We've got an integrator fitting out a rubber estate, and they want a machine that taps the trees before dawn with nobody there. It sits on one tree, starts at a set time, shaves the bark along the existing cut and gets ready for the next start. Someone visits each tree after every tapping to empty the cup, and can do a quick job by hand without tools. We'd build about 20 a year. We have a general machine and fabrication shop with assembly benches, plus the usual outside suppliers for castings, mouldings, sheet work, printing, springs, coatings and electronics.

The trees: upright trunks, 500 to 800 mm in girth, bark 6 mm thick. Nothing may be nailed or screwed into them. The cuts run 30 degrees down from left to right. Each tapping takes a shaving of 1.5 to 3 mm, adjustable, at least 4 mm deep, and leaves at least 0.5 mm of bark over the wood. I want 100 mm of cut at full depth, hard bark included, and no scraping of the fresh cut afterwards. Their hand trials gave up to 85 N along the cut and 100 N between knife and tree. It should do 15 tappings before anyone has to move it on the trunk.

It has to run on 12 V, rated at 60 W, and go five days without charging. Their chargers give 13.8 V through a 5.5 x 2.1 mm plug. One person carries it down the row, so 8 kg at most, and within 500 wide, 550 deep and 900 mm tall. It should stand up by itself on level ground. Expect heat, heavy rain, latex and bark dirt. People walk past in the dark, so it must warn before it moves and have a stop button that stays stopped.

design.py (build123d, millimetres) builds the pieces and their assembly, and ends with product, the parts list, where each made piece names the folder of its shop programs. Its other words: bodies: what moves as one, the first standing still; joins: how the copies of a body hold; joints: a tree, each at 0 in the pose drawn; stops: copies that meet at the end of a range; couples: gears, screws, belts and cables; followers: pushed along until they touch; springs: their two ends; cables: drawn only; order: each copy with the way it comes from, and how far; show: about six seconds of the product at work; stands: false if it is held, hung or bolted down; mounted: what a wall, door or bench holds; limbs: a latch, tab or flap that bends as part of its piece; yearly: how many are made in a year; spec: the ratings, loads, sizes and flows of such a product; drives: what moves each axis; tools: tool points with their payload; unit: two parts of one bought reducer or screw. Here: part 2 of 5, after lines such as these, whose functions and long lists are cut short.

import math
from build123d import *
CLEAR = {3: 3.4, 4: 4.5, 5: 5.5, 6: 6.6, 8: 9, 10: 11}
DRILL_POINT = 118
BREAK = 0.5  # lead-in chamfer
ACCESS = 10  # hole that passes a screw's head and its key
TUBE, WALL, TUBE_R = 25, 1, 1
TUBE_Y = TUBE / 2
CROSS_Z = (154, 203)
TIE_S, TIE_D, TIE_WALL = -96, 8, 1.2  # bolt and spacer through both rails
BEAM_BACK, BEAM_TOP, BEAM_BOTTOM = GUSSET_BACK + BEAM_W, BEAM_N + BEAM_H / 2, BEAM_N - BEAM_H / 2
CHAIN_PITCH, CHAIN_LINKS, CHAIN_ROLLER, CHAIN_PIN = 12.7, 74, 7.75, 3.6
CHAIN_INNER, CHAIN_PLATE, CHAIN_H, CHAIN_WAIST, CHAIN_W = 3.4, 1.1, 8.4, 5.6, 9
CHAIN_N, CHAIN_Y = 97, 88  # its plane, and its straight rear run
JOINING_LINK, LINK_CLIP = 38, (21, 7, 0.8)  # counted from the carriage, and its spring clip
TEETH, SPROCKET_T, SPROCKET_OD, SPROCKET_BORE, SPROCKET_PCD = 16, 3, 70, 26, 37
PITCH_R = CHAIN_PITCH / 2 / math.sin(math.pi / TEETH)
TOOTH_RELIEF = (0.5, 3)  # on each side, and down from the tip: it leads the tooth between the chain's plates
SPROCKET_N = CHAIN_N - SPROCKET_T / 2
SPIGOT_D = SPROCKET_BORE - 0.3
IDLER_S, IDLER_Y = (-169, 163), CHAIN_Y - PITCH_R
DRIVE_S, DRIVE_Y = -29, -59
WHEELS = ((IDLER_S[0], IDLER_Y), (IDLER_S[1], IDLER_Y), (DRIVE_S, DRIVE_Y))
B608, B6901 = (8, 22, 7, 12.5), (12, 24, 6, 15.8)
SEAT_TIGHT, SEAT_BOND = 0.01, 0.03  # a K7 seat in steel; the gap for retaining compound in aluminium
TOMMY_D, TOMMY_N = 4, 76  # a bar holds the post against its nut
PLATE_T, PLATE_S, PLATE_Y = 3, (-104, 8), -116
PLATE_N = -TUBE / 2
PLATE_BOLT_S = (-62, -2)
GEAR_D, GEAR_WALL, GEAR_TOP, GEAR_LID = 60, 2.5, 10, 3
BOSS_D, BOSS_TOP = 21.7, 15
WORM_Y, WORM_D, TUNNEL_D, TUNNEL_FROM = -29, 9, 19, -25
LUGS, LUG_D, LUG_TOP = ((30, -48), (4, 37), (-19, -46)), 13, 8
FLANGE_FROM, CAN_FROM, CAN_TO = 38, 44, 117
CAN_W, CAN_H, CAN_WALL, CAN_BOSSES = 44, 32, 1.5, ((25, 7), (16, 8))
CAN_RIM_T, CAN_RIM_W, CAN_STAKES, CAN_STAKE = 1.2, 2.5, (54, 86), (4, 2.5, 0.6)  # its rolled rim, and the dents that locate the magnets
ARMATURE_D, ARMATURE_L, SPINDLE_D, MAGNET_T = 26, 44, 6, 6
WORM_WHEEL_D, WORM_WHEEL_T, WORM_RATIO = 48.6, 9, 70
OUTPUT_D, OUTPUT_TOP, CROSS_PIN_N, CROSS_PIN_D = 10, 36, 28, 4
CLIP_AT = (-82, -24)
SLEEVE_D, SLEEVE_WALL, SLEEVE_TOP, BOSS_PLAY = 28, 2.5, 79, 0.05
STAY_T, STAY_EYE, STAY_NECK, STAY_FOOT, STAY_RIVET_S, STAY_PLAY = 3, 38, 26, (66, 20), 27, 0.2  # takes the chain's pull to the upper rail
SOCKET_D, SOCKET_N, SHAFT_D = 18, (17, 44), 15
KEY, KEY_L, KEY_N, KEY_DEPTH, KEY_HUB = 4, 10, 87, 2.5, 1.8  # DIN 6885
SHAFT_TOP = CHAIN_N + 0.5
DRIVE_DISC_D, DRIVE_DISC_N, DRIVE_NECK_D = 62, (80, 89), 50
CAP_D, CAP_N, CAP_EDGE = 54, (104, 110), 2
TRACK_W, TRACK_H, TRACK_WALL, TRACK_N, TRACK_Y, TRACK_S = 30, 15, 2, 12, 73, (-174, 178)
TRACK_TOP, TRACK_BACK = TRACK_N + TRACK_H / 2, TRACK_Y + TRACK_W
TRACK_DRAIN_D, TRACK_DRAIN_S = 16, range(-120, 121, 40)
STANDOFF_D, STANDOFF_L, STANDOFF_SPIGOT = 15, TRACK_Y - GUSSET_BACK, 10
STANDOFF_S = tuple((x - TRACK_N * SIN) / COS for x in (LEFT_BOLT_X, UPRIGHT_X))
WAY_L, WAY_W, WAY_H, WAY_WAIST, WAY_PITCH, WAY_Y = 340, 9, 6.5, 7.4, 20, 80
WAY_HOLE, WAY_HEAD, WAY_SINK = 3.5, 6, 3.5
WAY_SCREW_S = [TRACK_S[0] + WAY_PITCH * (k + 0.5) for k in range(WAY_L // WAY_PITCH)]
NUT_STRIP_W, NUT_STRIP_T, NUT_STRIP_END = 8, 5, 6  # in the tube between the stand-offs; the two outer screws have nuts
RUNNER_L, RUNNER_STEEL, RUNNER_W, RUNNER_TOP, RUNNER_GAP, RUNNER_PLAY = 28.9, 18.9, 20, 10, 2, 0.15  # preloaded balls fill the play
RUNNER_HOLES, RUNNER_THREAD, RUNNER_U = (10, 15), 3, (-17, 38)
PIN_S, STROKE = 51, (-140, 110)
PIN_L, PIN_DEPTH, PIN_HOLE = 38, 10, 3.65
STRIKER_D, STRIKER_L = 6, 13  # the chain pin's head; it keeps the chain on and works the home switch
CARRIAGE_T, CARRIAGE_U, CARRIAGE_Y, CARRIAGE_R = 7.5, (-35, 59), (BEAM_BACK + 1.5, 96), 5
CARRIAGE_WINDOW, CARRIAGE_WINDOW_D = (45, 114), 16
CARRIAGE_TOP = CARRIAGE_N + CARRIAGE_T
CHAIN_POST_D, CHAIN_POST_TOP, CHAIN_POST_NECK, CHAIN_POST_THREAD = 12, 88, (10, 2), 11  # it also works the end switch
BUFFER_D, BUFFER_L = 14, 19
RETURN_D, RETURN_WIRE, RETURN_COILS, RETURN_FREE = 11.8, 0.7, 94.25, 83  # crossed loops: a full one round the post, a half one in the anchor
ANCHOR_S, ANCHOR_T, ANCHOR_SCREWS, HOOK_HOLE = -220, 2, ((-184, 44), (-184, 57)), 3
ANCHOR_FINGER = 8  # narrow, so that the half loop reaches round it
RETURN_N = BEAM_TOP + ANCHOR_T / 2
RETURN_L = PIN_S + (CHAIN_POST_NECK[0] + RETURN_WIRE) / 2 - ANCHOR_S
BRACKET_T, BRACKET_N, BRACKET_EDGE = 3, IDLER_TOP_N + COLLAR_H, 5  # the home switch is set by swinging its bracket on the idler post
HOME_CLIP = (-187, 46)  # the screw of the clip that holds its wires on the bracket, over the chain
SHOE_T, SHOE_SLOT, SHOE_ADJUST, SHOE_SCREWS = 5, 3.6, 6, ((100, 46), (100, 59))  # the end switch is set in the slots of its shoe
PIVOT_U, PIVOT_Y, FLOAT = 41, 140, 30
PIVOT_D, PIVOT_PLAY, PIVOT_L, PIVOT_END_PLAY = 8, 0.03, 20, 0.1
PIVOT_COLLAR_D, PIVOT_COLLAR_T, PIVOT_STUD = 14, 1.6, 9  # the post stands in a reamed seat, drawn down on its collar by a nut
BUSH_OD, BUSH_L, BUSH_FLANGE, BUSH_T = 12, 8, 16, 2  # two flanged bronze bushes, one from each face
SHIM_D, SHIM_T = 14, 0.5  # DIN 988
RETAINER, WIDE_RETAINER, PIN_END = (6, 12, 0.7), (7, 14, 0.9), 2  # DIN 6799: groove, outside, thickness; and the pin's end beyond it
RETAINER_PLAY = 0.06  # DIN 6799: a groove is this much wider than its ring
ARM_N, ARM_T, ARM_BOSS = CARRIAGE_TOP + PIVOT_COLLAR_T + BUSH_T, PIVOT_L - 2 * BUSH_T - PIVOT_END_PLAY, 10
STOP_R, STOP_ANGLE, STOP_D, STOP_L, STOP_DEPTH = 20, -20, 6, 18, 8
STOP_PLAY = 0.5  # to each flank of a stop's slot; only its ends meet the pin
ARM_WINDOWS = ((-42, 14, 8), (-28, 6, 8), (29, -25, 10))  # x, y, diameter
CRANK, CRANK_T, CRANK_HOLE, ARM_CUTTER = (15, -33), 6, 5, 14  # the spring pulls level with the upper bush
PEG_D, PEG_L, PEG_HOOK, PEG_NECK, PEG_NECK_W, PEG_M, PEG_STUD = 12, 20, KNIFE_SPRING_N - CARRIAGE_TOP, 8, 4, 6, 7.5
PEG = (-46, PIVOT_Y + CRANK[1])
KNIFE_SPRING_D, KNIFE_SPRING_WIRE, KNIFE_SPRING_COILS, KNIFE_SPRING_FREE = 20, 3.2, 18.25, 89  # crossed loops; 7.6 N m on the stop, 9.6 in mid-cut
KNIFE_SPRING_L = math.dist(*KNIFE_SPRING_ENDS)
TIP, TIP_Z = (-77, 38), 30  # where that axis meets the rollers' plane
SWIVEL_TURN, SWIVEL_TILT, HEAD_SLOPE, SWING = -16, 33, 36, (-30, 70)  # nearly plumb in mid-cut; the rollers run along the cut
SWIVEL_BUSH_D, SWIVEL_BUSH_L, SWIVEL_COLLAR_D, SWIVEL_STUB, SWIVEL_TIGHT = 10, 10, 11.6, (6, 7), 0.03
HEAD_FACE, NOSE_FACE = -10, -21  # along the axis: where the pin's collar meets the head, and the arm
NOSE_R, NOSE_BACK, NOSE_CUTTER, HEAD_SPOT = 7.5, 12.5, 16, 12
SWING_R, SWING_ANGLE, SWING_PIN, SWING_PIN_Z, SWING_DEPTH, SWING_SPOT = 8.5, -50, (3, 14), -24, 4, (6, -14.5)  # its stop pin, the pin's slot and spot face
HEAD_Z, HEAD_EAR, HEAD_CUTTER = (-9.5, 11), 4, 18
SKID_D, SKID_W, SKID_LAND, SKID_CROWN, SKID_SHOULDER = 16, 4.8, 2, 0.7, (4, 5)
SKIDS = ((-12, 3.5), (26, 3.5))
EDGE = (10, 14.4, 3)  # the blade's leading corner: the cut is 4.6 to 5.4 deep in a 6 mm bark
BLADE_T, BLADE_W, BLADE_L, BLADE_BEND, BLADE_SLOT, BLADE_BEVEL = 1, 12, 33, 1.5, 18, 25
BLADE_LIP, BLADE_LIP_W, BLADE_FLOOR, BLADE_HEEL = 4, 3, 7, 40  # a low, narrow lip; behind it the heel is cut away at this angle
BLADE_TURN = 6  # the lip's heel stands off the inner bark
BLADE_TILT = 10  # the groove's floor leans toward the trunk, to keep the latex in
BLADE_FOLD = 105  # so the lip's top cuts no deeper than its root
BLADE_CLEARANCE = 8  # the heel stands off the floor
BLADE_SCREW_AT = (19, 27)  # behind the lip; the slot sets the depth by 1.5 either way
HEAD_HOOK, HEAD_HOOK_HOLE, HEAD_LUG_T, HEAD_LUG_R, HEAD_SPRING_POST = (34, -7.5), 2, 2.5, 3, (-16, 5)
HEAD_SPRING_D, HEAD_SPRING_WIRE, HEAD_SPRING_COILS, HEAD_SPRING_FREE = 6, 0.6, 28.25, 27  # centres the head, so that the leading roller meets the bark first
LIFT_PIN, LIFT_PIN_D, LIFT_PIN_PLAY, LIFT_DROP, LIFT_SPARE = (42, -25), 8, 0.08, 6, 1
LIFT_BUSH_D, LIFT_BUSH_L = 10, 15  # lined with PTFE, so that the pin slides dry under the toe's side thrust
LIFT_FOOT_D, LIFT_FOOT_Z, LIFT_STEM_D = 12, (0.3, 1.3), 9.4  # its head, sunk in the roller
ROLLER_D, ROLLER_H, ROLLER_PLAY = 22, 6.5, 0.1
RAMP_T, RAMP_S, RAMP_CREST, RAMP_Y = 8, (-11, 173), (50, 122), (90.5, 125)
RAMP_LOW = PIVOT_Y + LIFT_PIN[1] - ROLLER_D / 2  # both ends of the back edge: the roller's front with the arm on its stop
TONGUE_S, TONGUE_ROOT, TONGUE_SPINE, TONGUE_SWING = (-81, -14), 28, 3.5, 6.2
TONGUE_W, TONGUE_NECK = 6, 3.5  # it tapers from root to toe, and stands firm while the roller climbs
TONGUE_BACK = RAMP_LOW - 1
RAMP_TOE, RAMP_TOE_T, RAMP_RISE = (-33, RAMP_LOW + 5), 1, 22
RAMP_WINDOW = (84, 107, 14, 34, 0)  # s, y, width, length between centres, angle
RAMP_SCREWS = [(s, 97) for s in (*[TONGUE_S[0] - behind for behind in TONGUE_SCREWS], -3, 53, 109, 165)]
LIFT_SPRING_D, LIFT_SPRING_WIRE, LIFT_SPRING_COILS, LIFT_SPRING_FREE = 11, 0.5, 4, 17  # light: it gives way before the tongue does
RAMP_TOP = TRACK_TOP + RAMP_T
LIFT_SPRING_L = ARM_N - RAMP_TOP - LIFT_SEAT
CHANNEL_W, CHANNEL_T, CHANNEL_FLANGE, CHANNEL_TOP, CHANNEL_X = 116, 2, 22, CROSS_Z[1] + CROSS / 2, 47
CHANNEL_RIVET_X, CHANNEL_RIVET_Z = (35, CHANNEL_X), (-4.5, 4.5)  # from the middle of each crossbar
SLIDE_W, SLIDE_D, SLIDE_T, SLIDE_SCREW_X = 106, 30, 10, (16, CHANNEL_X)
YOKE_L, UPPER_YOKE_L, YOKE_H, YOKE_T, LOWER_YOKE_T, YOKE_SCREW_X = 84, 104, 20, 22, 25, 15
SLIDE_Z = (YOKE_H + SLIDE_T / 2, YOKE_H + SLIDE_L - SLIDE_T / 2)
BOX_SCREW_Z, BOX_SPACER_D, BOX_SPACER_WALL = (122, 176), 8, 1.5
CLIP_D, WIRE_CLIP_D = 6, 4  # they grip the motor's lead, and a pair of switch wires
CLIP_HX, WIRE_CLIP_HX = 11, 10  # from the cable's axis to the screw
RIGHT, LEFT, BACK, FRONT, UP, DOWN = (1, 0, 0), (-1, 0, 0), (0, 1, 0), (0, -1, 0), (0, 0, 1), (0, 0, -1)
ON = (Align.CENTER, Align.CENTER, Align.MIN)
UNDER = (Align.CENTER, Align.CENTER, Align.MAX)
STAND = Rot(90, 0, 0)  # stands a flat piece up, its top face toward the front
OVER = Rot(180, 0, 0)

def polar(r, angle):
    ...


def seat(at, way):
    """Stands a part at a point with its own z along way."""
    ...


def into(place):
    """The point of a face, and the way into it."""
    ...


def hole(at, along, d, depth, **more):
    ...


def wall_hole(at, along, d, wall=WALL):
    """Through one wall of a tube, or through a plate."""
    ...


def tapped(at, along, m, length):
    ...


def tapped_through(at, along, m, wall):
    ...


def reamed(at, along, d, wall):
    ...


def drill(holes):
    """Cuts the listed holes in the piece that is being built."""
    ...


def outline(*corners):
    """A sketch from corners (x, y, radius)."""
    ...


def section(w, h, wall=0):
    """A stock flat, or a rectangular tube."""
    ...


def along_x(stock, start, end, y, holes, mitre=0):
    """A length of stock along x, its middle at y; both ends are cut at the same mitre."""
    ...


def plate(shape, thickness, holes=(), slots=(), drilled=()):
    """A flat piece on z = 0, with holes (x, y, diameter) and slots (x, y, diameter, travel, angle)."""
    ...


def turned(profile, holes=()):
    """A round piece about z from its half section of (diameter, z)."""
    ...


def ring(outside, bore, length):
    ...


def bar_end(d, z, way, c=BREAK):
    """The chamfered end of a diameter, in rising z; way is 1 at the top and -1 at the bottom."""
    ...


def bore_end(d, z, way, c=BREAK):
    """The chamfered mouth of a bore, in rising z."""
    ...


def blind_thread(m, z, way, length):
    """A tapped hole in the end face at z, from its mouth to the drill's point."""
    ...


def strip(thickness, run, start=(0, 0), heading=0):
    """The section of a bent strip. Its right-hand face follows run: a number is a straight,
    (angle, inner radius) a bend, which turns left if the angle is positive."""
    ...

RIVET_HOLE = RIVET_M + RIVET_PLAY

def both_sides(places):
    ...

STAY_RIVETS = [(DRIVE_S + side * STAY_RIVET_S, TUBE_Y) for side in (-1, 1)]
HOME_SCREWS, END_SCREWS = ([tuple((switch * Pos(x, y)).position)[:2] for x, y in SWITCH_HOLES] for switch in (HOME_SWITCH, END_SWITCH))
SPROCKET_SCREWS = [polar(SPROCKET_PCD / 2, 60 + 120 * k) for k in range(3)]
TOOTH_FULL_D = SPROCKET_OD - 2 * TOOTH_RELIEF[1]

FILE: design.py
def make_sprocket():
    """ISO 606 tooth gaps; one of them points along x."""
    bed, flank = 0.52 * CHAIN_ROLLER, 0.12 * CHAIN_ROLLER * (TEETH + 2)
    half_bed = 65 - 45 / TEETH
    roller = Vector(PITCH_R, 0)
    out = Vector(polar(1, 180 - half_bed))
    knee, centre = roller + out * bed, roller + out * (bed + flank)
    tip_angle = math.degrees(math.atan2(centre.Y, centre.X) - math.acos((centre.length ** 2 + SPROCKET_OD ** 2 / 4 - flank ** 2) / (centre.length * SPROCKET_OD)))
    tip = Vector(polar(SPROCKET_OD / 2, tip_angle))
    flip = lambda p: Vector(p.X, -p.Y)
    with BuildPart() as sprocket:
        with BuildSketch():
            with BuildLine():
                for k in range(TEETH):
                    turn = lambda p: p.rotate(Axis.Z, 360 * k / TEETH)
                    RadiusArc(turn(flip(tip)), turn(flip(knee)), -flank)
                    ThreePointArc(turn(flip(knee)), turn(Vector(PITCH_R - bed, 0)), turn(knee))
                    RadiusArc(turn(knee), turn(tip), -flank)
                    RadiusArc(turn(tip), turn(flip(tip).rotate(Axis.Z, 360 / TEETH)), -SPROCKET_OD / 2)
            make_face()
            Circle(SPROCKET_BORE / 2, mode=Mode.SUBTRACT)
            with Locations(*SPROCKET_SCREWS):
                Circle(CLEAR[4] / 2, mode=Mode.SUBTRACT)
        extrude(amount=SPROCKET_T)
        with BuildSketch(Plane.XZ):
            for z, way in ((0, 1), (SPROCKET_T, -1)):
                beyond = SPROCKET_OD / 2 + TOOTH_RELIEF[1]
                Polygon(*[(TOOTH_FULL_D / 2, z), (beyond, z), (beyond, z + 2 * way * TOOTH_RELIEF[0])][::way], align=None)
        revolve(axis=Axis.Z, mode=Mode.SUBTRACT)
    return sprocket.part


def chain_path():
    """The chain's pins in s and y, from the carriage's pin on down the slope, and the angle of a tooth gap on each wheel."""
    wheels = [Vector(WHEELS[k]) for k in (1, 2, 0)]
    runs = [b - a for a, b in zip(wheels[-1:] + wheels, wheels)]
    headings = [math.degrees(math.atan2(run.Y, run.X)) for run in runs]
    step = sum(run.length for run in runs) / (CHAIN_LINKS - TEETH)
    pins, gaps, ahead = [], [], (PIN_S - IDLER_S[0]) / step
    for wheel, run, heading, following in zip(wheels, runs, headings, headings[1:] + headings[:1]):
        while ahead < run.length / step:
            pins.append(wheel - run + Vector(polar(PITCH_R, heading + 90)) + run.normalized() * ahead * step)
            ahead += 1
        ahead -= run.length / step
        gaps.append(heading + 90 - ahead * 360 / TEETH)
        wrap = (heading - following) % 360 * TEETH / 360
        while ahead < wrap:
            pins.append(wheel + Vector(polar(PITCH_R, heading + 90 - ahead * 360 / TEETH)))
            ahead += 1
        ahead -= wrap
    pins += [Vector(IDLER_S[0] + (ahead + k) * step, CHAIN_Y) for k in range(CHAIN_LINKS - len(pins))]
    return pins, (gaps[2], gaps[0], gaps[1])


CHAIN_PINS, GAP_ANGLES = chain_path()


def chain_link(outer, open_end=False):
    """An inner link with its rollers, or an outer link with its pins; the open one takes the carriage's pin."""
    ends, inside = [(-CHAIN_PITCH / 2, 0), (CHAIN_PITCH / 2, 0)], CHAIN_INNER / 2 + outer * (CHAIN_PLATE + 0.05)
    with BuildPart() as link:
        with BuildSketch(Plane.XY.offset(inside), Plane.XY.offset(-inside - CHAIN_PLATE)):
            with Locations(*ends):
                Circle(CHAIN_H / 2)
            Rectangle(CHAIN_PITCH, CHAIN_WAIST)
        extrude(amount=CHAIN_PLATE)
        with Locations(*ends[open_end:]):
            Cylinder(CHAIN_PIN / 2, CHAIN_W) if outer else Cylinder(CHAIN_ROLLER / 2, CHAIN_INNER)
        if open_end or not outer:
            with Locations(*ends[:1] if outer else ends):
                Hole(CHAIN_PIN / 2 + 0.06)
    return link.part.solid()


def joining_link():
    """An outer link with longer pins, which a spring clip closes."""
    length, width, thickness = LINK_CLIP
    face = CHAIN_INNER / 2 + 2 * CHAIN_PLATE
    with BuildPart() as link:
        add(chain_link(True))
        with BuildSketch(Plane.XY.offset(face)):
            SlotOverall(length, width)
            with Locations((length / 4, 0)):
                Rectangle(length, CHAIN_PIN / 2, mode=Mode.SUBTRACT)
        extrude(amount=thickness)
        with GridLocations(CHAIN_PITCH, 0, 2, 1):
            Cylinder(CHAIN_PIN / 2, face + 2 * thickness, align=ON)
    return link.part.solid()


def make_chain():
    inner, outer = chain_link(False), chain_link(True)
    special = {0: chain_link(True, True), JOINING_LINK: joining_link()}
    links = []
    for k, (p, q) in enumerate(zip(CHAIN_PINS, CHAIN_PINS[1:] + CHAIN_PINS[:1])):
        link = inner if k % 2 else special.get(k, outer)
        links.append(link.moved(Location((p + q) / 2, (0, 0, math.degrees(math.atan2(q.Y - p.Y, q.X - p.X))))))
    return Part(Compound(links).wrapped)


def make_spring_anchor():
    left, right, front = ANCHOR_SCREWS[0][0] - 6, ANCHOR_SCREWS[0][0] + 6, ANCHOR_SCREWS[0][1] - 6
    tip, inner, back, root = ANCHOR_S - ANCHOR_FINGER / 2, ANCHOR_S + ANCHOR_FINGER / 2, CHAIN_Y + ANCHOR_FINGER / 2, CHAIN_Y - ANCHOR_FINGER
    shape = outline((left, front, 3), (right, front, 3), (right, BEAM_BACK, 3), (inner, root, 3), (inner, back, 3), (tip, back, 3), (tip, root - ANCHOR_FINGER / 2, 3), (left, ANCHOR_SCREWS[1][1], 3))
    return plate(shape, ANCHOR_T, [(s, y, CLEAR[3]) for s, y in ANCHOR_SCREWS] + [(ANCHOR_S, CHAIN_Y, HOOK_HOLE)])


BRACKET_HOLES = [tapped_through((s, y, BRACKET_T), DOWN, 3, BRACKET_T) for s, y in HOME_SCREWS] + [tapped_through((*HOME_CLIP, BRACKET_T), DOWN, 4, BRACKET_T)]


def make_switch_bracket():
    """Its arm carries the switch well clear of the spanner on the idler's nut."""
    (near_s, near_y), (far_s, far_y), edge = HOME_SCREWS[1], HOME_SCREWS[0], BRACKET_EDGE
    left, right, shelf = HOME_CLIP[0] - edge - 1, far_s + edge, HOME_CLIP[1] - WIRE_CLIP_HX - WIRE_CLIP_D
    ear = [(IDLER_S[0] - edge, IDLER_Y + 2 * edge, 8), (left, HOME_CLIP[1] + edge, 4), (left, shelf, 3), (HOME_CLIP[0] + 2 * edge, shelf, 4), (IDLER_S[0] + 2 * edge, IDLER_Y - edge, 8)]
    shape = outline(*ear, (near_s, near_y - edge - 1, 8), (right, far_y - edge, 4), (right, far_y + edge, 4))
    return plate(shape, BRACKET_T, [(IDLER_S[0], IDLER_Y, B608[0] + 0.4)], drilled=BRACKET_HOLES)


SHOE_HOLES = [tapped_through((s, y, SHOE_T), DOWN, 3, SHOE_T) for s, y in END_SCREWS]


def make_switch_shoe():
    edge = BRACKET_EDGE + 2
    left, right = END_SCREWS[0][0] - BRACKET_EDGE, SHOE_SCREWS[0][0] + SHOE_ADJUST / 2 + edge
    front, back = SHOE_SCREWS[0][1] - edge, END_SCREWS[0][1] + BRACKET_EDGE
    shape = outline((left, SHOE_SCREWS[1][1], 3), (END_SCREWS[1][0], front, 3), (right, front, 3), (right, back, 3), (left, back, 3))
    return plate(shape, SHOE_T, slots=[(s, y, SHOE_SLOT, SHOE_ADJUST, 0) for s, y in SHOE_SCREWS], drilled=SHOE_HOLES)


def make_buffer_post():
    return ring(TIE_D, TIE_D - 2 * TIE_WALL, BUFFER_L)


def make_buffer():
    return ring(BUFFER_D, TIE_D, BUFFER_L)


def make_return_spring():
    return ring(RETURN_D, RETURN_D - 2 * RETURN_WIRE, RETURN_L)


# ---------------------------------------------------------------- drive


def make_motor_plate():
    shape = outline((PLATE_S[0], TUBE, 3), (PLATE_S[0], DRIVE_Y / 2, 8), (DRIVE_S + LUGS[2][0] - 10, PLATE_Y, 8), (PLATE_S[1], PLATE_Y, 3), (PLATE_S[1], TUBE, 3))
    holes = [(s, TUBE_Y, CLEAR[5]) for s in (TIE_S, *PLATE_BOLT_S)] + [(DRIVE_S + s, DRIVE_Y + y, CLEAR[6]) for s, y in LUGS]
    return plate(shape, PLATE_T, holes + [(*CLIP_AT, CLEAR[4]), (DRIVE_S, DRIVE_Y, GEAR_D - 10)])


SLEEVE_BORE, DRIVE_BEARING_N = SLEEVE_D - 2 * SLEEVE_WALL, SLEEVE_TOP - B6901[2]
SLEEVE_OUTSIDE = [*bar_end(SLEEVE_D, GEAR_TOP, -1), *bar_end(SLEEVE_D, SLEEVE_TOP, 1)]
SLEEVE_FOOT = [*bore_end(BOSS_D + BOSS_PLAY, GEAR_TOP, -1), (BOSS_D + BOSS_PLAY, BOSS_TOP + 1)]  # centres it on the motor's boss
SLEEVE_INSIDE = [*SLEEVE_FOOT, (SLEEVE_BORE, BOSS_TOP + 3), (SLEEVE_BORE, DRIVE_BEARING_N), (B6901[1] - SEAT_TIGHT, DRIVE_BEARING_N), *bore_end(B6901[1] - SEAT_TIGHT, SLEEVE_TOP, 1)]
SLEEVE_SCREW_N = BOSS_TOP - 2  # a set screw clamps it on the motor's boss
SLEEVE_HOLES = [tapped_through((-SLEEVE_D / 2, 0, SLEEVE_SCREW_N), RIGHT, 3, (SLEEVE_D - BOSS_D) / 2)]


def make_drive_sleeve():
    return turned(SLEEVE_OUTSIDE + SLEEVE_INSIDE[::-1], SLEEVE_HOLES)


def make_drive_stay():
    """Its eye holds the top of the sleeve; the motor is bolted down once the sleeve stands in it."""
    w, neck, near, far = STAY_FOOT[0] / 2, STAY_NECK / 2, TUBE_Y - STAY_FOOT[1] / 2, TUBE_Y + STAY_FOOT[1] / 2
    with BuildSketch() as shape:
        add(outline((-neck, DRIVE_Y, 0), (neck, DRIVE_Y, 0), (neck, near, 6), (w, near, 3), (w, far, 3), (-w, far, 3), (-w, near, 3), (-neck, near, 6)))
        with Locations((0, DRIVE_Y)):
            Circle(STAY_EYE / 2)
    return plate(shape.sketch.face(), STAY_T, [(0, DRIVE_Y, SLEEVE_D + STAY_PLAY), *((s - DRIVE_S, y, RIVET_HOLE) for s, y in STAY_RIVETS)])


SHAFT_OUTSIDE = [*bar_end(SOCKET_D, SOCKET_N[0], -1), *bar_end(SOCKET_D, SOCKET_N[1], 1), (SHAFT_D, SOCKET_N[1]), (SHAFT_D, DRIVE_BEARING_N), (B6901[0], DRIVE_BEARING_N), *bar_end(B6901[0], SHAFT_TOP, 1)]
SOCKET_DEPTH, SHAFT_THREAD_L = 50, 14
SOCKET_POINT = OUTPUT_D / 2 / math.tan(math.radians(DRILL_POINT / 2))
SHAFT_HOLES = [wall_hole((SOCKET_D / 2, 0, CROSS_PIN_N), LEFT, CROSS_PIN_D, SOCKET_D)]


def make_drive_shaft():
    socket = [(0, SOCKET_N[0] + SOCKET_DEPTH), (OUTPUT_D, SOCKET_N[0] + SOCKET_DEPTH - SOCKET_POINT), *bore_end(OUTPUT_D, SOCKET_N[0], -1)[::-1]]
    with BuildPart() as shaft:
        add(turned([*SHAFT_OUTSIDE, *blind_thread(4, SHAFT_TOP, 1, SHAFT_THREAD_L), *socket], SHAFT_HOLES))
        with BuildSketch(Plane((B6901[0] / 2 - KEY_DEPTH, 0, KEY_N), x_dir=UP, z_dir=RIGHT)):
            SlotOverall(KEY_L, KEY)
        extrude(amount=KEY, mode=Mode.SUBTRACT)
    return shaft.part


DRIVE_HUB_TOP, DRIVE_HUB_BORE = SHAFT_TOP + 0.5, B6901[0] + 0.02
DRIVE_HUB_OUTSIDE = [(SHAFT_D, SLEEVE_TOP), (SHAFT_D, DRIVE_DISC_N[0]), *bar_end(DRIVE_DISC_D, DRIVE_DISC_N[0], -1, CAP_EDGE), *bar_end(DRIVE_DISC_D, DRIVE_DISC_N[1], 1), (DRIVE_NECK_D, DRIVE_DISC_N[1]), (DRIVE_NECK_D, SPROCKET_N), (SPIGOT_D, SPROCKET_N), *bar_end(SPIGOT_D, DRIVE_HUB_TOP, 1)]
DRIVE_HUB_INSIDE = [*bore_end(DRIVE_HUB_BORE, SLEEVE_TOP, -1, 0.3), *bore_end(DRIVE_HUB_BORE, DRIVE_HUB_TOP, 1, 0.3)]
DRIVE_HUB_HOLES = [tapped_through((x, y, SPROCKET_N), DOWN, 4, SPROCKET_N - DRIVE_DISC_N[0]) for x, y in SPROCKET_SCREWS]


def make_drive_hub():
    with BuildPart() as hub:
        add(turned(DRIVE_HUB_OUTSIDE + DRIVE_HUB_INSIDE[::-1], DRIVE_HUB_HOLES))
        with Locations((0, 0, SLEEVE_TOP)):
            Box(B6901[0] / 2 + KEY_HUB, KEY, DRIVE_HUB_TOP - SLEEVE_TOP, align=(Align.MIN, Align.CENTER, Align.MIN), mode=Mode.SUBTRACT)
    return hub.part


CAP_FOOT_N = SPROCKET_N + SPROCKET_T
CAP_OUTSIDE = [(DRIVE_NECK_D, CAP_FOOT_N), (DRIVE_NECK_D, CAP_N[0]), *bar_end(CAP_D, CAP_N[0], -1), *bar_end(CAP_D, CAP_N[1], 1, CAP_EDGE)]
CAP_HOLES = [{**wall_hole((x, y, CAP_N[1]), DOWN, CLEAR[4], CAP_N[1] - CAP_FOOT_N), "countersink": 9} for x, y in [(0, 0), *SPROCKET_SCREWS]]


def make_drive_cap():
    return turned([(0, CAP_FOOT_N), *CAP_OUTSIDE, (0, CAP_N[1])], CAP_HOLES)


# The window motor is bought whole. Its parts share one origin on the output axis, with z = n.
def across_worm(s):
    return Plane((s, WORM_Y, 0), x_dir=BACK, z_dir=RIGHT)


SPINDLE_S = (TUNNEL_FROM + 4, CAN_TO + sum(length for _, length in CAN_BOSSES) - 3)
ARMATURE_S = CAN_TO - ARMATURE_L - 8
PLUG = (FLANGE_FROM, WORM_Y + CAN_W / 2 + 12, -4)  # where the motor's lead leaves it


def make_gear_housing():
    floor = PLATE_N + GEAR_LID
    with BuildPart() as housing:
        with Locations((0, 0, floor)):
            Cylinder(GEAR_D / 2, GEAR_TOP - floor, align=ON)
        fillet(housing.edges().group_by(Axis.Z)[-1], 2)
        Cylinder(BOSS_D / 2, BOSS_TOP, align=ON)
        with BuildSketch(across_worm(TUNNEL_FROM)):  # worm tunnel
            Circle(TUNNEL_D / 2 - 0.2)
        extrude(amount=FLANGE_FROM - TUNNEL_FROM)
        with BuildSketch(across_worm(FLANGE_FROM - 12)):  # brush chamber
            Circle(TUNNEL_D / 2 - 0.5)
        with BuildSketch(across_worm(FLANGE_FROM)):
            Circle(-PLATE_N - 0.5)
        loft()
        with BuildSketch(across_worm(FLANGE_FROM)):  # flange for the can
            RectangleRounded(CAN_W + 6, CAN_H + 2, 11)
        extrude(amount=CAN_FROM - FLANGE_FROM)
        with BuildSketch(across_worm(TUNNEL_FROM)):  # locknut of the end-play screw
            RegularPolygon(5, 6, major_radius=False)
        extrude(amount=-3)
        with Locations((PLUG[0], PLUG[1] - 7, PLUG[2])):
            Box(11, 14, 10)
        for s, y in LUGS:
            with Locations((s, y, PLATE_N)):
                Cylinder(LUG_D / 2, LUG_TOP - PLATE_N, align=ON)
            with Locations(Location((0.8 * s, 0.8 * y, floor + 1), (0, 0, math.degrees(math.atan2(y, s))))):
                Box(0.4 * math.hypot(s, y), 6, LUG_TOP - floor - 3, align=ON)  # web to the lug
        with Locations(*LUGS):
            Hole(CLEAR[6] / 2)
        with Locations((0, 0, floor)):
            Cylinder(GEAR_D / 2 - GEAR_WALL, GEAR_TOP - floor - GEAR_WALL, align=ON, mode=Mode.SUBTRACT)
        Hole(OUTPUT_D / 2 + 0.03)
        with BuildSketch(across_worm(TUNNEL_FROM + 9)):
            Circle(WORM_D / 2 + 1.5)
        extrude(amount=FLANGE_FROM - TUNNEL_FROM - 17, mode=Mode.SUBTRACT)
        with BuildSketch(across_worm(SPINDLE_S[0] - 0.1)):
            Circle(SPINDLE_D / 2 + 0.03)
        extrude(amount=CAN_FROM - TUNNEL_FROM, mode=Mode.SUBTRACT)
    return housing.part


def make_gear_cover():
    with BuildPart() as cover:
        with Locations((0, 0, PLATE_N)):
            Cylinder(GEAR_D / 2, GEAR_LID, align=ON)
        with Locations((0, 0, PLATE_N + 1)):
            Cylinder(OUTPUT_D / 2 + 0.03, GEAR_LID, align=ON, mode=Mode.SUBTRACT)
    return cover.part


def make_motor_can():
    with BuildPart() as can:
        with BuildSketch(across_worm(CAN_FROM)):
            RectangleRounded(CAN_W, CAN_H, 11)
        extrude(amount=CAN_TO - CAN_FROM)
        fillet(can.faces().sort_by(Axis.X)[-1].edges(), 3)
        with BuildSketch(across_worm(CAN_FROM)):
            RectangleRounded(CAN_W + 2 * CAN_RIM_W, CAN_H + 2, 11)
        extrude(amount=CAN_RIM_T)
        with Locations(*[seat((CAN_STAKES[0], WORM_Y + side * CAN_W / 2, 0), (0, side, 0)) for side in (-1, 1)], *[seat((CAN_STAKES[1], WORM_Y, side * CAN_H / 2), (0, 0, side)) for side in (-1, 1)]):
            Box(*CAN_STAKE, align=UNDER, mode=Mode.SUBTRACT)
        s = CAN_TO
        for d, length in CAN_BOSSES:
            with BuildSketch(across_worm(s)):
                Circle(d / 2)
            extrude(amount=length)
            fillet(can.faces().sort_by(Axis.X)[-1].edges(), 2)
            s += length
        with BuildSketch(across_worm(CAN_FROM)):
            RectangleRounded(CAN_W - 2 * CAN_WALL, CAN_H - 2 * CAN_WALL, 11 - CAN_WALL)
        extrude(amount=CAN_TO - CAN_FROM - CAN_WALL, mode=Mode.SUBTRACT)
        with BuildSketch(across_worm(CAN_FROM)):
            Circle(SPINDLE_D / 2 + 0.03)
        extrude(amount=SPINDLE_S[1] + 0.1 - CAN_FROM, mode=Mode.SUBTRACT)
    return can.part


def make_motor_magnets():
    with BuildPart() as magnets:
        with BuildSketch(across_worm(ARMATURE_S)):
            RectangleRounded(CAN_W - 2 * CAN_WALL, CAN_H - 2 * CAN_WALL, 11 - CAN_WALL)
            Circle(ARMATURE_D / 2 + 0.6, mode=Mode.SUBTRACT)
            Rectangle(2 * MAGNET_T, CAN_H, mode=Mode.SUBTRACT)
        extrude(amount=ARMATURE_L)
    return magnets.part


def make_motor_armature():
    """Spindle, worm, commutator and wound core."""
    with BuildPart() as armature:
        for d, start, end in ((SPINDLE_D, *SPINDLE_S), (WORM_D, -14, 14), (14, CAN_FROM + 2, CAN_FROM + 12), (ARMATURE_D - 5, ARMATURE_S - 6, ARMATURE_S + ARMATURE_L + 5), (ARMATURE_D, ARMATURE_S, ARMATURE_S + ARMATURE_L)):
            with BuildSketch(across_worm(start)):
                Circle(d / 2)
            extrude(amount=end - start)
    return armature.part


def make_worm_wheel():
    """The nylon wheel on the output shaft."""
    foot, rim, hub_top = PLATE_N + 1.1, WORM_WHEEL_T / 2, GEAR_TOP - GEAR_WALL - 0.1
    profile = [(0, foot), (OUTPUT_D, foot), (OUTPUT_D, -rim), (WORM_WHEEL_D, -rim), (WORM_WHEEL_D, rim), (WORM_WHEEL_D - 8, rim), (WORM_WHEEL_D - 8, 0), (2 * OUTPUT_D, 0), (2 * OUTPUT_D, hub_top), (OUTPUT_D - 0.02, hub_top), *bar_end(OUTPUT_D - 0.02, OUTPUT_TOP, 1), (0, OUTPUT_TOP)]
    return turned(profile, [wall_hole((OUTPUT_D / 2, 0, CROSS_PIN_N), LEFT, CROSS_PIN_D, OUTPUT_D)])


# ---------------------------------------------------------------- track, carriage and knife

TRACK_HOLES = [
    *[wall_hole((s, TRACK_Y, 0), BACK, STANDOFF_SPIGOT, TRACK_WALL) for s in STANDOFF_S],
    *[wall_hole((s, TRACK_BACK, 0), FRONT, CLEAR[5], TRACK_WALL) for s in STANDOFF_S],
    *[wall_hole((s, WAY_Y, TRACK_H / 2), DOWN, CLEAR[3], TRACK_WALL) for s in WAY_SCREW_S],
    *[tapped_through((s, y, TRACK_H / 2), DOWN, 3, TRACK_WALL) for s, y in RAMP_SCREWS],
    *[wall_hole((s, WAY_Y, -TRACK_H / 2), UP, ACCESS - 1, TRACK_WALL) for s in (WAY_SCREW_S[0], WAY_SCREW_S[-1])],  # a socket reaches the outer nuts
    *[wall_hole((s, TRACK_Y + TRACK_W / 2, -TRACK_H / 2), UP, TRACK_DRAIN_D, TRACK_WALL) for s in TRACK_DRAIN_S],
]


def make_track():
    return along_x(section(TRACK_W, TRACK_H, TRACK_WALL), *TRACK_S, TRACK_Y + TRACK_W / 2, TRACK_HOLES)


NUT_STRIP_S = (WAY_SCREW_S[1] - NUT_STRIP_END, WAY_SCREW_S[-2] + NUT_STRIP_END)
NUT_STRIP_HOLES = [tapped_through((s, 0, NUT_STRIP_T / 2), DOWN, 3, NUT_STRIP_T) for s in WAY_SCREW_S[1:-1]]


def make_nut_strip():
    return along_x(section(NUT_STRIP_W, NUT_STRIP_T), *NUT_STRIP_S, 0, NUT_STRIP_HOLES)


STANDOFF_THREAD_L, STANDOFF_END, STANDOFF_FIT = 15, STANDOFF_L + TRACK_W - TRACK_WALL, STANDOFF_SPIGOT - 0.3
STANDOFF_OUTSIDE = [*bar_end(STANDOFF_D, 0, -1, 0.3), *bar_end(STANDOFF_D, STANDOFF_L, 1, 0.3), (STANDOFF_FIT, STANDOFF_L), *bar_end(STANDOFF_FIT, STANDOFF_END, 1)]
STANDOFF_HOLES = [wall_hole((STANDOFF_D / 2, 0, 2 * STANDOFF_L / 3), LEFT, TOMMY_D, STANDOFF_D)]  # a bar turns it, or holds it against the track's screw


def make_track_standoff():
    """Its spigot crosses the track's tube, so that the screw can't crush it."""
    return turned([*STANDOFF_OUTSIDE, *blind_thread(5, STANDOFF_END, 1, STANDOFF_THREAD_L), *blind_thread(5, 0, -1, STANDOFF_THREAD_L)[::-1]], STANDOFF_HOLES)

def way_section(play=0):
    """The profile rail, with a ball track in each side."""
    w, waist, h = WAY_W / 2 + play, WAY_WAIST / 2 + play, WAY_H
    with BuildSketch(Plane.YZ) as profile:
        Polygon((0, 0), (w, 0), (w, 0.45 * h), (waist, 0.58 * h), (waist, 0.68 * h), (w, 0.8 * h), (w, h + play), (0, h + play), align=None)
        mirror(about=Plane.YZ)
    return profile.sketch


def make_profile_rail():
    with BuildPart() as rail:
        extrude(way_section(), WAY_L, dir=RIGHT)
        with Locations(*[(s - TRACK_S[0], 0, WAY_H) for s in WAY_SCREW_S]):
            CounterBoreHole(WAY_HOLE / 2, WAY_HEAD / 2, WAY_SINK)
    return rail.part


RUNNER_SCREWS = [(x * RUNNER_HOLES[0] / 2, y * RUNNER_HOLES[1] / 2) for x in (-1, 1) for y in (-1, 1)]


def make_rail_carriage():
    with BuildPart() as runner:
        with Locations((0, 0, RUNNER_GAP)):
            Box(RUNNER_STEEL, RUNNER_W, RUNNER_TOP - RUNNER_GAP, align=ON)
            Box(RUNNER_L, RUNNER_W - 0.6, RUNNER_TOP - RUNNER_GAP - 0.4, align=ON)  # end caps with their wipers
        extrude(way_section(RUNNER_PLAY), RUNNER_L, both=True, mode=Mode.SUBTRACT)
        with Locations(*[(x, y, RUNNER_TOP) for x, y in RUNNER_SCREWS]):
            Hole(1.5, RUNNER_THREAD)
    return runner.part


RAMP_HOLES = [{**wall_hole((s, y, RAMP_T), DOWN, CLEAR[3], RAMP_T), "countersink": 6.8} for s, y in RAMP_SCREWS]
RAMP_SLOPE = Pos(RAMP_TOE[0], TONGUE_BACK, RAMP_TOE_T) * Rot(0, -RAMP_RISE, 0)
RAMP_SLOPE_L = (RAMP_T - RAMP_TOE_T) / math.sin(math.radians(RAMP_RISE))


def ramp_outline():
    """A thin spine runs on along the front to the root of the tongue, whose free end points down the track."""
    (start, end), (front, back), (root, tip) = RAMP_S, RAMP_Y, TONGUE_S
    spine, stem = front + TONGUE_SPINE, TONGUE_BACK - TONGUE_W
    edge = [(end, front, 1), (end, RAMP_LOW, 1), (RAMP_CREST[1], back, 20), (RAMP_CREST[0], back, 20), (start, RAMP_LOW, 0.5), (start, spine, 2)]
    tongue = [(root, spine, 0.5), (root, stem, 2), (RAMP_TOE[0], TONGUE_BACK - TONGUE_NECK, 0), (tip, TONGUE_BACK, 0.5), (tip, RAMP_TOE[1], 1), (*RAMP_TOE, 0), (RAMP_TOE[0], TONGUE_BACK, 0)]
    return outline(*edge, *tongue, (root - TONGUE_ROOT, TONGUE_BACK, 1), (root - TONGUE_ROOT, front, 1))


def ramp_blank():
    return plate(ramp_outline(), RAMP_T, slots=[RAMP_WINDOW])


def make_lift_ramp():
    with BuildPart() as ramp:
        add(ramp_blank())
        with Locations(RAMP_SLOPE):
            Box(RAMP_SLOPE_L + 1, RAMP_T, RAMP_T, align=Align.MIN, mode=Mode.SUBTRACT)
        drill(RAMP_HOLES)
    return ramp.part


# The carriage plate lies with x = u, its underside on z = 0.
CARRIAGE_SCREWS = [(u + x, WAY_Y + y) for u in RUNNER_U for x, y in RUNNER_SCREWS]
STOP_AT = tuple(a + b for a, b in zip((PIVOT_U, PIVOT_Y), polar(STOP_R, STOP_ANGLE)))
CARRIAGE_HOLES = [
    *[wall_hole((u, y, CARRIAGE_T), DOWN, CLEAR[3], CARRIAGE_T) for u, y in CARRIAGE_SCREWS],
    tapped_through((*PEG, CARRIAGE_T), DOWN, PEG_M, CARRIAGE_T),
    reamed((PIVOT_U, PIVOT_Y, CARRIAGE_T), DOWN, PIVOT_D, CARRIAGE_T),
    reamed((*STOP_AT, CARRIAGE_T), DOWN, STOP_D - 0.02, CARRIAGE_T),
    wall_hole((0, CHAIN_Y, CARRIAGE_T), DOWN, CLEAR[6], CARRIAGE_T),
    wall_hole((*CARRIAGE_WINDOW, CARRIAGE_T), DOWN, CARRIAGE_WINDOW_D, CARRIAGE_T),
]
CHAIN_POST_SINK = hole((0, CHAIN_Y, 0), UP, CLEAR[6], CARRIAGE_T, countersink=13.5)


def carriage_outline():
    """One lobe reaches back to the pivot and its stop pin, a smaller one to the spring's peg."""
    (left, right), (front, back), r = CARRIAGE_U, CARRIAGE_Y, CARRIAGE_R
    far, stop_u, peg_y = PIVOT_Y + ARM_BOSS - 1, STOP_AT[0] + STOP_D + 2, PEG[1] + PEG_D / 2 + 1
    pivot_lobe = [(right, back + r, 3 * r), (stop_u, STOP_AT[1] - r, r), (stop_u, PIVOT_Y, r), (PIVOT_U + r, far, r), (PIVOT_U - ARM_BOSS, far, r), (RUNNER_U[1] - RUNNER_W / 2, back, r)]
    peg_u = PEG[0] - PEG_D / 2 - 1
    peg_lobe = [(left + PEG_D, back, r), (left, peg_y, r), (peg_u, peg_y, r), (peg_u, back + r, r), (left, back - r, r)]
    return outline((left, front, 1), (right, front, 1), *pivot_lobe, *peg_lobe)


def make_carriage_plate():
    return plate(carriage_outline(), CARRIAGE_T, drilled=[*CARRIAGE_HOLES, CHAIN_POST_SINK])


# The chain post has z = n.
PIN_SCREW_N = CHAIN_POST_TOP - PIN_DEPTH / 2
CHAIN_POST_GROOVE = (RETURN_N - CHAIN_POST_NECK[1] / 2, RETURN_N + CHAIN_POST_NECK[1] / 2)
CHAIN_POST_OUTSIDE = [*bar_end(CHAIN_POST_D, CARRIAGE_TOP, -1, 0.2), *bar_end(CHAIN_POST_D, CHAIN_POST_TOP, 1)]
PIN_SEAT = hole((0, 0, CHAIN_POST_TOP), DOWN, PIN_HOLE, PIN_DEPTH + 1.2, countersink=4.4)
CHAIN_POST_HOLES = [tapped((-CHAIN_POST_D / 2, 0, PIN_SCREW_N), RIGHT, 3, CHAIN_POST_D / 2)]


def make_chain_post():
    """Rises from the carriage to the chain; the return spring's eye lies in its neck."""
    (low, high), d, neck = CHAIN_POST_GROOVE, CHAIN_POST_D, CHAIN_POST_NECK[0]
    outside = [*CHAIN_POST_OUTSIDE[:2], (d, low), (neck, low), (neck, high), (d, high), *CHAIN_POST_OUTSIDE[2:]]
    return turned([*outside, (0, CHAIN_POST_TOP), *blind_thread(6, CARRIAGE_TOP, -1, CHAIN_POST_THREAD)[::-1]], [PIN_SEAT, *CHAIN_POST_HOLES])


PIN_OUTSIDE = [*bar_end(CHAIN_PIN, 0, -1, 0.3), (CHAIN_PIN, PIN_L - STRIKER_L), (STRIKER_D, PIN_L - STRIKER_L), *bar_end(STRIKER_D, PIN_L, 1)]


def make_chain_pin():
    """Drops through one joint of the chain into the carriage's post; a set screw holds it there."""
    return turned([(0, 0), *PIN_OUTSIDE, (0, PIN_L)])


# The head has x along the cut and y toward the trunk. The blade has its origin on the underside of its shank, where edge and lip meet, and cuts toward +x.
SWIVEL = Pos(*TIP, TIP_Z) * Rot(0, 0, SWIVEL_TURN) * Rot(0, -SWIVEL_TILT, 0)
HEAD_SEAT, HEAD_AXIS = SWIVEL * Rot(0, HEAD_SLOPE, 0), Rot(0, -HEAD_SLOPE, 0)
BLADE_SEAT = Pos(*EDGE) * Rot(0, 0, BLADE_TURN) * Rot(0, BLADE_CLEARANCE, 0) * Rot(-BLADE_TILT, 0, 0)
NOSE_TOP, NOSE_UNDER = SWIVEL * Pos(0, 0, NOSE_FACE), SWIVEL * Pos(0, 0, NOSE_FACE - SWIVEL_BUSH_L) * OVER
NOSE_TRIMS = [NOSE_TOP * Rot(0, 0, turn) * Pos(NOSE_R + NOSE_CUTTER / 2, 0) for turn in (135, 180)]  # keep the nose off the bark
NOSE_PASS = 44
ARM_BORES = (((0, 0), BUSH_OD), (LIFT_PIN, LIFT_BUSH_D))
ARM_HOLES = [
    reamed((0, 0, 0), UP, BUSH_OD, ARM_T),
    {**reamed((*LIFT_PIN, 0), UP, LIFT_BUSH_D, ARM_T), "countersink": 0},  # the lift spring sits round its mouth
    *[wall_hole((x, y, 0), UP, d, ARM_T) for x, y, d in ((*CRANK, CRANK_HOLE), *ARM_WINDOWS)],
]
ARM_LEAD_INS = [hole((*at, ARM_T), DOWN, d, ARM_T, countersink=d + 2 * BREAK) for at, d in ARM_BORES]
ARM_JIG_HOLES = [reamed(*into(NOSE_TOP), SWIVEL_BUSH_D, SWIVEL_BUSH_L), tapped((*HEAD_SPRING_POST, ARM_T), DOWN, 3, 8)]
CRANK_RELIEF = [(CRANK[0] - 1, CRANK[1] + 2), (CRANK[0] - 1, CRANK[1] - 20)]  # leaves a lug for the spring's hook


def on_nose(x, y):
    return tuple((NOSE_TOP * Pos(x, y)).position)[:2]


def arm_outline():
    """The neck stays clear of the trunk and of the spring."""
    end, root = -NOSE_R - 1, 2 * NOSE_R
    nose = [(*on_nose(NOSE_R + 1, NOSE_R), 8), (*on_nose(end, NOSE_R), 2), (*on_nose(end, -NOSE_BACK), 2), (*on_nose(root, -NOSE_BACK), 8)]
    neck_back, neck_front = (-34, ARM_BOSS + 6, 30), [(-40, 2, 30), (-6, -ARM_BOSS, 8)]
    lug, (x, y) = CRANK[0] - 6, LIFT_PIN
    tail = [(lug, CRANK[1] + 11, 6), (lug, CRANK[1] - 6, 5), (lug + 12, CRANK[1] - 6, 5), (x + 10, y - 7, 6), (x + 7, y + 7, 6), (STOP_R + 4, 2, 10), (ARM_BOSS / 2, ARM_BOSS, 10)]
    return outline(neck_back, *nose, *neck_front, *tail)


def stop_arc(r, start, sweep, pin):
    """The arc in which a stop pin ends a swing both ways."""
    short = math.degrees(STOP_PLAY / r)
    with BuildSketch() as slot:
        SlotArc(CenterArc((0, 0), r, start + short, sweep - 2 * short, mode=Mode.PRIVATE), pin + 2 * STOP_PLAY)
    return slot.sketch.face()


def stop_slot():
    return stop_arc(STOP_R, STOP_ANGLE - FLOAT, FLOAT, STOP_D)


def swing_slot():
    return NOSE_TOP * stop_arc(SWING_R, SWING_ANGLE + SWING[0], SWING[1] - SWING[0], SWING_PIN[0])


def make_knife_arm():
    with BuildPart() as arm:
        extrude(arm_outline(), ARM_T, dir=UP)
        extrude(stop_slot(), STOP_DEPTH, dir=UP, mode=Mode.SUBTRACT)
        with BuildSketch():
            SlotCenterPoint(CRANK_RELIEF[1], CRANK_RELIEF[0], ARM_CUTTER)
        extrude(amount=ARM_T - CRANK_T, mode=Mode.SUBTRACT)
        with Locations(NOSE_TOP, NOSE_UNDER):
            Box(NOSE_CUTTER, NOSE_PASS, ARM_T, align=ON, mode=Mode.SUBTRACT)
        with Locations(*NOSE_TRIMS):
            Box(NOSE_CUTTER, NOSE_PASS, 2 * ARM_T, mode=Mode.SUBTRACT)
        extrude(swing_slot(), SWING_DEPTH, dir=into(NOSE_TOP)[1], mode=Mode.SUBTRACT)
        drill(ARM_HOLES + ARM_LEAD_INS + ARM_JIG_HOLES)
    return arm.part


def grooved(profile, *grooves):
    """A rising profile with grooves (shaft, z, retaining ring) in it."""
    points = list(profile)
    for d, z, (root, _, thickness) in grooves:
        k, width = sum(height < z for _, height in points), thickness + RETAINER_PLAY
        points[k:k] = [(d, z), (root, z), (root, z + width), (d, z + width)]
    return [(0, points[0][1]), *points, (0, points[-1][1])]


# The pivot post has its origin under its collar.
STUD_RELIEF = (4.6, 2)  # of an M6 thread
PIVOT_FIT, PIVOT_SEAT, PIVOT_GROOVE = PIVOT_D - PIVOT_PLAY, BREAK - CARRIAGE_T, PIVOT_COLLAR_T + PIVOT_L + SHIM_T
PIVOT_FOOT = [*bar_end(6, PIVOT_SEAT - PIVOT_STUD, -1), (6, PIVOT_SEAT), *bar_end(PIVOT_FIT, PIVOT_SEAT, -1, 0.3), (PIVOT_FIT, 0), (PIVOT_COLLAR_D, 0)]
PIVOT_JOURNAL = [(PIVOT_COLLAR_D, PIVOT_COLLAR_T), (PIVOT_FIT, PIVOT_COLLAR_T), *bar_end(PIVOT_FIT, PIVOT_GROOVE + RETAINER[2] + PIN_END, 1)]


def make_pivot_post():
    d, low = STUD_RELIEF[0], PIVOT_SEAT - STUD_RELIEF[1]
    foot = [*PIVOT_FOOT[:2], (6, low), (d, low), (d, PIVOT_SEAT), *PIVOT_FOOT[3:]]
    return turned(grooved(foot + PIVOT_JOURNAL, (PIVOT_FIT, PIVOT_GROOVE, RETAINER)))


# The swivel pin's z runs along the swivel's axis, from the rollers' plane.
SWIVEL_SHIM = NOSE_FACE - SWIVEL_BUSH_L - PIVOT_END_PLAY - SHIM_T
SWIVEL_GROOVE, STUB_FIT = SWIVEL_SHIM - RETAINER[2], SWIVEL_STUB[0] + SWIVEL_TIGHT
SWIVEL_JOURNAL = [*bar_end(PIVOT_FIT, SWIVEL_GROOVE - PIN_END, -1), (PIVOT_FIT, NOSE_FACE), (SWIVEL_COLLAR_D, NOSE_FACE), (SWIVEL_COLLAR_D, NOSE_FACE + PIVOT_COLLAR_T)]
SWIVEL_NECK = [SWIVEL_JOURNAL[-1], (PIVOT_D + 1, NOSE_FACE + PIVOT_COLLAR_T), (PIVOT_D + 1, HEAD_FACE), (STUB_FIT, HEAD_FACE), *bar_end(STUB_FIT, HEAD_FACE + SWIVEL_STUB[1], 1)]


def make_swivel_pin():
    return turned(grooved(SWIVEL_JOURNAL + SWIVEL_NECK[1:], (PIVOT_FIT, SWIVEL_GROOVE, RETAINER)))


SEAT_W, SEAT_L = 34, 60  # the sloping face that is milled across the head
SKID_LEDGE = -SKID_SHOULDER[1] / 2
HEAD_LEDGE_X, HEAD_LUG_X = (SKIDS[0][0], SKIDS[1][0], HEAD_HOOK[0]), HEAD_HOOK[0] - HEAD_EAR + HEAD_CUTTER / 2  # the cutter's passes above, and under the spring's lug
HEAD_SPOTS = [(HEAD_AXIS * Pos(0, 0, HEAD_FACE) * OVER, HEAD_SPOT), (HEAD_AXIS * Pos(*polar(SWING_R, SWING_ANGLE), SWING_SPOT[1]) * OVER, SWING_SPOT[0])]
BLADE_SCREWS = [BLADE_SEAT * Pos(-BLADE_W / 2, -behind) for behind in BLADE_SCREW_AT]
HEAD_HOLES = [*[tapped_through((*at, HEAD_Z[0]), UP, 3, SKID_LEDGE - HEAD_Z[0]) for at in SKIDS], wall_hole((*HEAD_HOOK, HEAD_Z[0]), UP, HEAD_HOOK_HOLE, SKID_LEDGE - HEAD_Z[0])]
HEAD_JIG_HOLES = [
    reamed(*into(HEAD_SPOTS[0][0]), *SWIVEL_STUB),
    reamed(*into(HEAD_SPOTS[1][0]), SWING_PIN[0] - 0.02, SWING_PIN_Z + SWING_PIN[1] - SWING_SPOT[1]),
    *[tapped(*into(p), 4, 8.5) for p in BLADE_SCREWS],
]


def head_outline():
    """An ear for each roller, a lug for the spring, and a tail under the blade's shank."""
    (left, y), (right, _), (hook_x, hook_y), ear, lug = *SKIDS, HEAD_HOOK, HEAD_EAR, HEAD_LUG_R
    tail, back = left + HEAD_CUTTER / 2 + 1, EDGE[1] - BLADE_L
    hook = [(hook_x + lug, hook_y + lug, lug), (hook_x + lug, hook_y - lug, lug), (EDGE[0] + ear, hook_y - lug, 4.5)]
    return outline((left - ear, y + ear, 3.5), (right + ear, y + ear, 3.5), *hook, (EDGE[0] + ear, back, 2), (tail + 2, back, 2), (tail, y - ear, 4.5), (left - ear, y - ear, 3.5))


def make_knife_head():
    with BuildPart() as head:
        extrude(Pos(0, 0, HEAD_Z[0]) * head_outline(), HEAD_Z[1] - HEAD_Z[0], dir=UP)
        with Locations(*[(x, 0, SKID_LEDGE) for x in HEAD_LEDGE_X], Pos(HEAD_LUG_X, 0, SKID_LEDGE - HEAD_LUG_T) * OVER):
            Box(HEAD_CUTTER, SEAT_L, ARM_T, align=ON, mode=Mode.SUBTRACT)
        with Locations(BLADE_SEAT):
            Box(SEAT_W, SEAT_L, ARM_T, align=(Align.CENTER, Align.MAX, Align.MIN), mode=Mode.SUBTRACT)
        for place, d in HEAD_SPOTS:
            with Locations(place):
                Cylinder(d / 2, ARM_T, align=ON, mode=Mode.SUBTRACT)
        drill(HEAD_HOLES + HEAD_JIG_HOLES)
    return head.part


HEAD_SPRING_ENDS = ((HEAD_SEAT * Pos(*HEAD_HOOK, SKID_LEDGE - HEAD_LUG_T / 2)).position, Vector(HEAD_SPRING_POST[0] + (SKID_SHOULDER[0] + HEAD_SPRING_WIRE) / 2, HEAD_SPRING_POST[1], ARM_T + HEAD_SPRING_D / 2 + BREAK))
HEAD_SPRING_L = (HEAD_SPRING_ENDS[1] - HEAD_SPRING_ENDS[0]).length


def make_head_spring():
    return ring(HEAD_SPRING_D, HEAD_SPRING_D - 2 * HEAD_SPRING_WIRE, HEAD_SPRING_L)


BLADE_ROUND = BLADE_BEND + BLADE_T
BLADE_RUN = [BLADE_L - BLADE_ROUND, (BLADE_FOLD, BLADE_BEND), BLADE_LIP - BLADE_ROUND]
BLADE_SHOULDER = BLADE_ROUND + (BLADE_W - BLADE_LIP_W) / math.tan(math.radians(BLADE_HEEL))  # where the shank has its full width


def blade_facet(turn, before, after):
    """A facet of the edge: its turn about x, the height of the outer face, and its span across."""
    centre = Vector(-BLADE_ROUND, BLADE_ROUND).rotate(Axis.Z, -turn)
    return turn, centre.Y - BLADE_ROUND, (centre.X - before, centre.X + after)


BLADE_CHORD = BLADE_ROUND * math.sin(math.radians(BLADE_FOLD / 4))
BLADE_FACETS = [blade_facet(0, BLADE_FLOOR, 0), *[blade_facet(turn, BLADE_CHORD, BLADE_CHORD) for turn in (BLADE_FOLD / 4, 3 * BLADE_FOLD / 4)], blade_facet(BLADE_FOLD, 0, BLADE_LIP)]


def blade_shank():
    """The flat part of the blade, up to the lip's bend."""
    with BuildSketch() as shank:
        Polygon((0, -BLADE_L), (0, -BLADE_ROUND), (-BLADE_LIP_W, -BLADE_ROUND), (-BLADE_W, -BLADE_SHOULDER), (-BLADE_W, -BLADE_L), align=None)
        with Locations((-BLADE_W / 2, -BLADE_L)):
            SlotOverall(2 * BLADE_SLOT, CLEAR[4], rotation=90, mode=Mode.SUBTRACT)
    return shank.sketch.face()


def make_blade():
    with BuildPart() as blade:
        extrude(blade_shank(), BLADE_T, dir=UP)
        extrude(Plane.YZ * strip(BLADE_T, BLADE_RUN[1:], (-BLADE_ROUND, 0)), BLADE_LIP_W, dir=LEFT)
        rise = 2 * BLADE_T
        for turn, height, (start, end) in BLADE_FACETS:
            with BuildSketch(Plane(Rot(turn, 0, 0) * Pos(0, end, height) * STAND)):
                Polygon((0, 0), (0, rise), (-rise / math.tan(math.radians(BLADE_BEVEL)), rise), align=None)
            extrude(amount=end - start, mode=Mode.SUBTRACT)
    return blade.part


SKID_BORE = SKID_SHOULDER[0] + 0.1
SKID_OUTSIDE = [(SKID_D - 2 * SKID_CROWN, 0), (SKID_D, (SKID_W - SKID_LAND) / 2), (SKID_D, (SKID_W + SKID_LAND) / 2), (SKID_D - 2 * SKID_CROWN, SKID_W)]


def make_skid_roller():
    return turned([(SKID_BORE, 0), *SKID_OUTSIDE, (SKID_BORE, SKID_W)])


PEG_HOLES = [wall_hole((PEG_D / 2, 0, 5), LEFT, 3, PEG_D)]  # for a tommy bar
PEG_STUD_OUTSIDE = [*bar_end(PEG_M, -PEG_STUD, -1), (PEG_M, -STUD_RELIEF[1]), (STUD_RELIEF[0], -STUD_RELIEF[1]), (STUD_RELIEF[0], 0), (PEG_D, 0)]


def make_spring_peg():
    low, high = PEG_HOOK - PEG_NECK_W / 2, PEG_HOOK + PEG_NECK_W / 2
    return turned([(0, -PEG_STUD), *PEG_STUD_OUTSIDE, (PEG_D, low), (PEG_NECK, low), (PEG_NECK, high), (PEG_D, high), (PEG_D, PEG_L), (0, PEG_L)], PEG_HOLES)


def make_knife_spring():
    return ring(KNIFE_SPRING_D, KNIFE_SPRING_D - 2 * KNIFE_SPRING_WIRE, KNIFE_SPRING_L)


# The lift pin has its origin under its roller. Its shoulder stops it upward, and its upper retaining ring downward.
LIFT_SHOULDER, LIFT_GROOVE = ARM_N - RAMP_TOP - LIFT_SPARE, ARM_N + ARM_T - RAMP_TOP + LIFT_DROP
LIFT_FIT, LIFT_PIN_L = LIFT_PIN_D - LIFT_PIN_PLAY, LIFT_GROOVE + RETAINER[2] + PIN_END
LIFT_PIN_OUTSIDE = [*bar_end(LIFT_FOOT_D, LIFT_FOOT_Z[0], -1, 0.2), (LIFT_FOOT_D, LIFT_FOOT_Z[1]), (LIFT_STEM_D, LIFT_FOOT_Z[1]), (LIFT_STEM_D, LIFT_SHOULDER), (LIFT_FIT, LIFT_SHOULDER), *bar_end(LIFT_FIT, LIFT_PIN_L, 1)]
LIFT_GROOVES = [(LIFT_STEM_D, ROLLER_H + ROLLER_PLAY, WIDE_RETAINER), (LIFT_FIT, LIFT_GROOVE, RETAINER)]


def make_lift_pin():
    return turned(grooved(LIFT_PIN_OUTSIDE, *LIFT_GROOVES))


ROLLER_BORE, ROLLER_RECESS = LIFT_STEM_D + ROLLER_PLAY, LIFT_FOOT_D + BREAK
ROLLER_OUTSIDE = [*bar_end(ROLLER_D, 0, -1, 0.3), (ROLLER_D, ROLLER_H)]
ROLLER_INSIDE = [(ROLLER_RECESS, 0), (ROLLER_RECESS, LIFT_FOOT_Z[1]), (ROLLER_BORE, LIFT_FOOT_Z[1]), (ROLLER_BORE, ROLLER_H)]


def make_lift_roller():
    return turned(ROLLER_OUTSIDE + ROLLER_INSIDE[::-1])


def make_lift_spring():
    return ring(LIFT_SPRING_D, LIFT_SPRING_D - 2 * LIFT_SPRING_WIRE, LIFT_SPRING_L)


# ---------------------------------------------------------------- step-down slide and feed screw

# The channel has its origin on the front of its web, at its foot.
CHANNEL_H = CHANNEL_TOP - YOKE_H
CHANNEL_RUN = [CHANNEL_W / 2 - 2 * CHANNEL_T, (90, CHANNEL_T), CHANNEL_FLANGE - 2 * CHANNEL_T]
CHANNEL_RIVETS = both_sides([(x, z + dz) for x in CHANNEL_RIVET_X for z in CROSS_Z for dz in CHANNEL_RIVET_Z])
SLIDE_SCREWS = both_sides([(x, z) for z in SLIDE_Z for x in SLIDE_SCREW_X])
BOX_SCREWS = both_sides([(CHANNEL_X, z) for z in BOX_SCREW_Z])
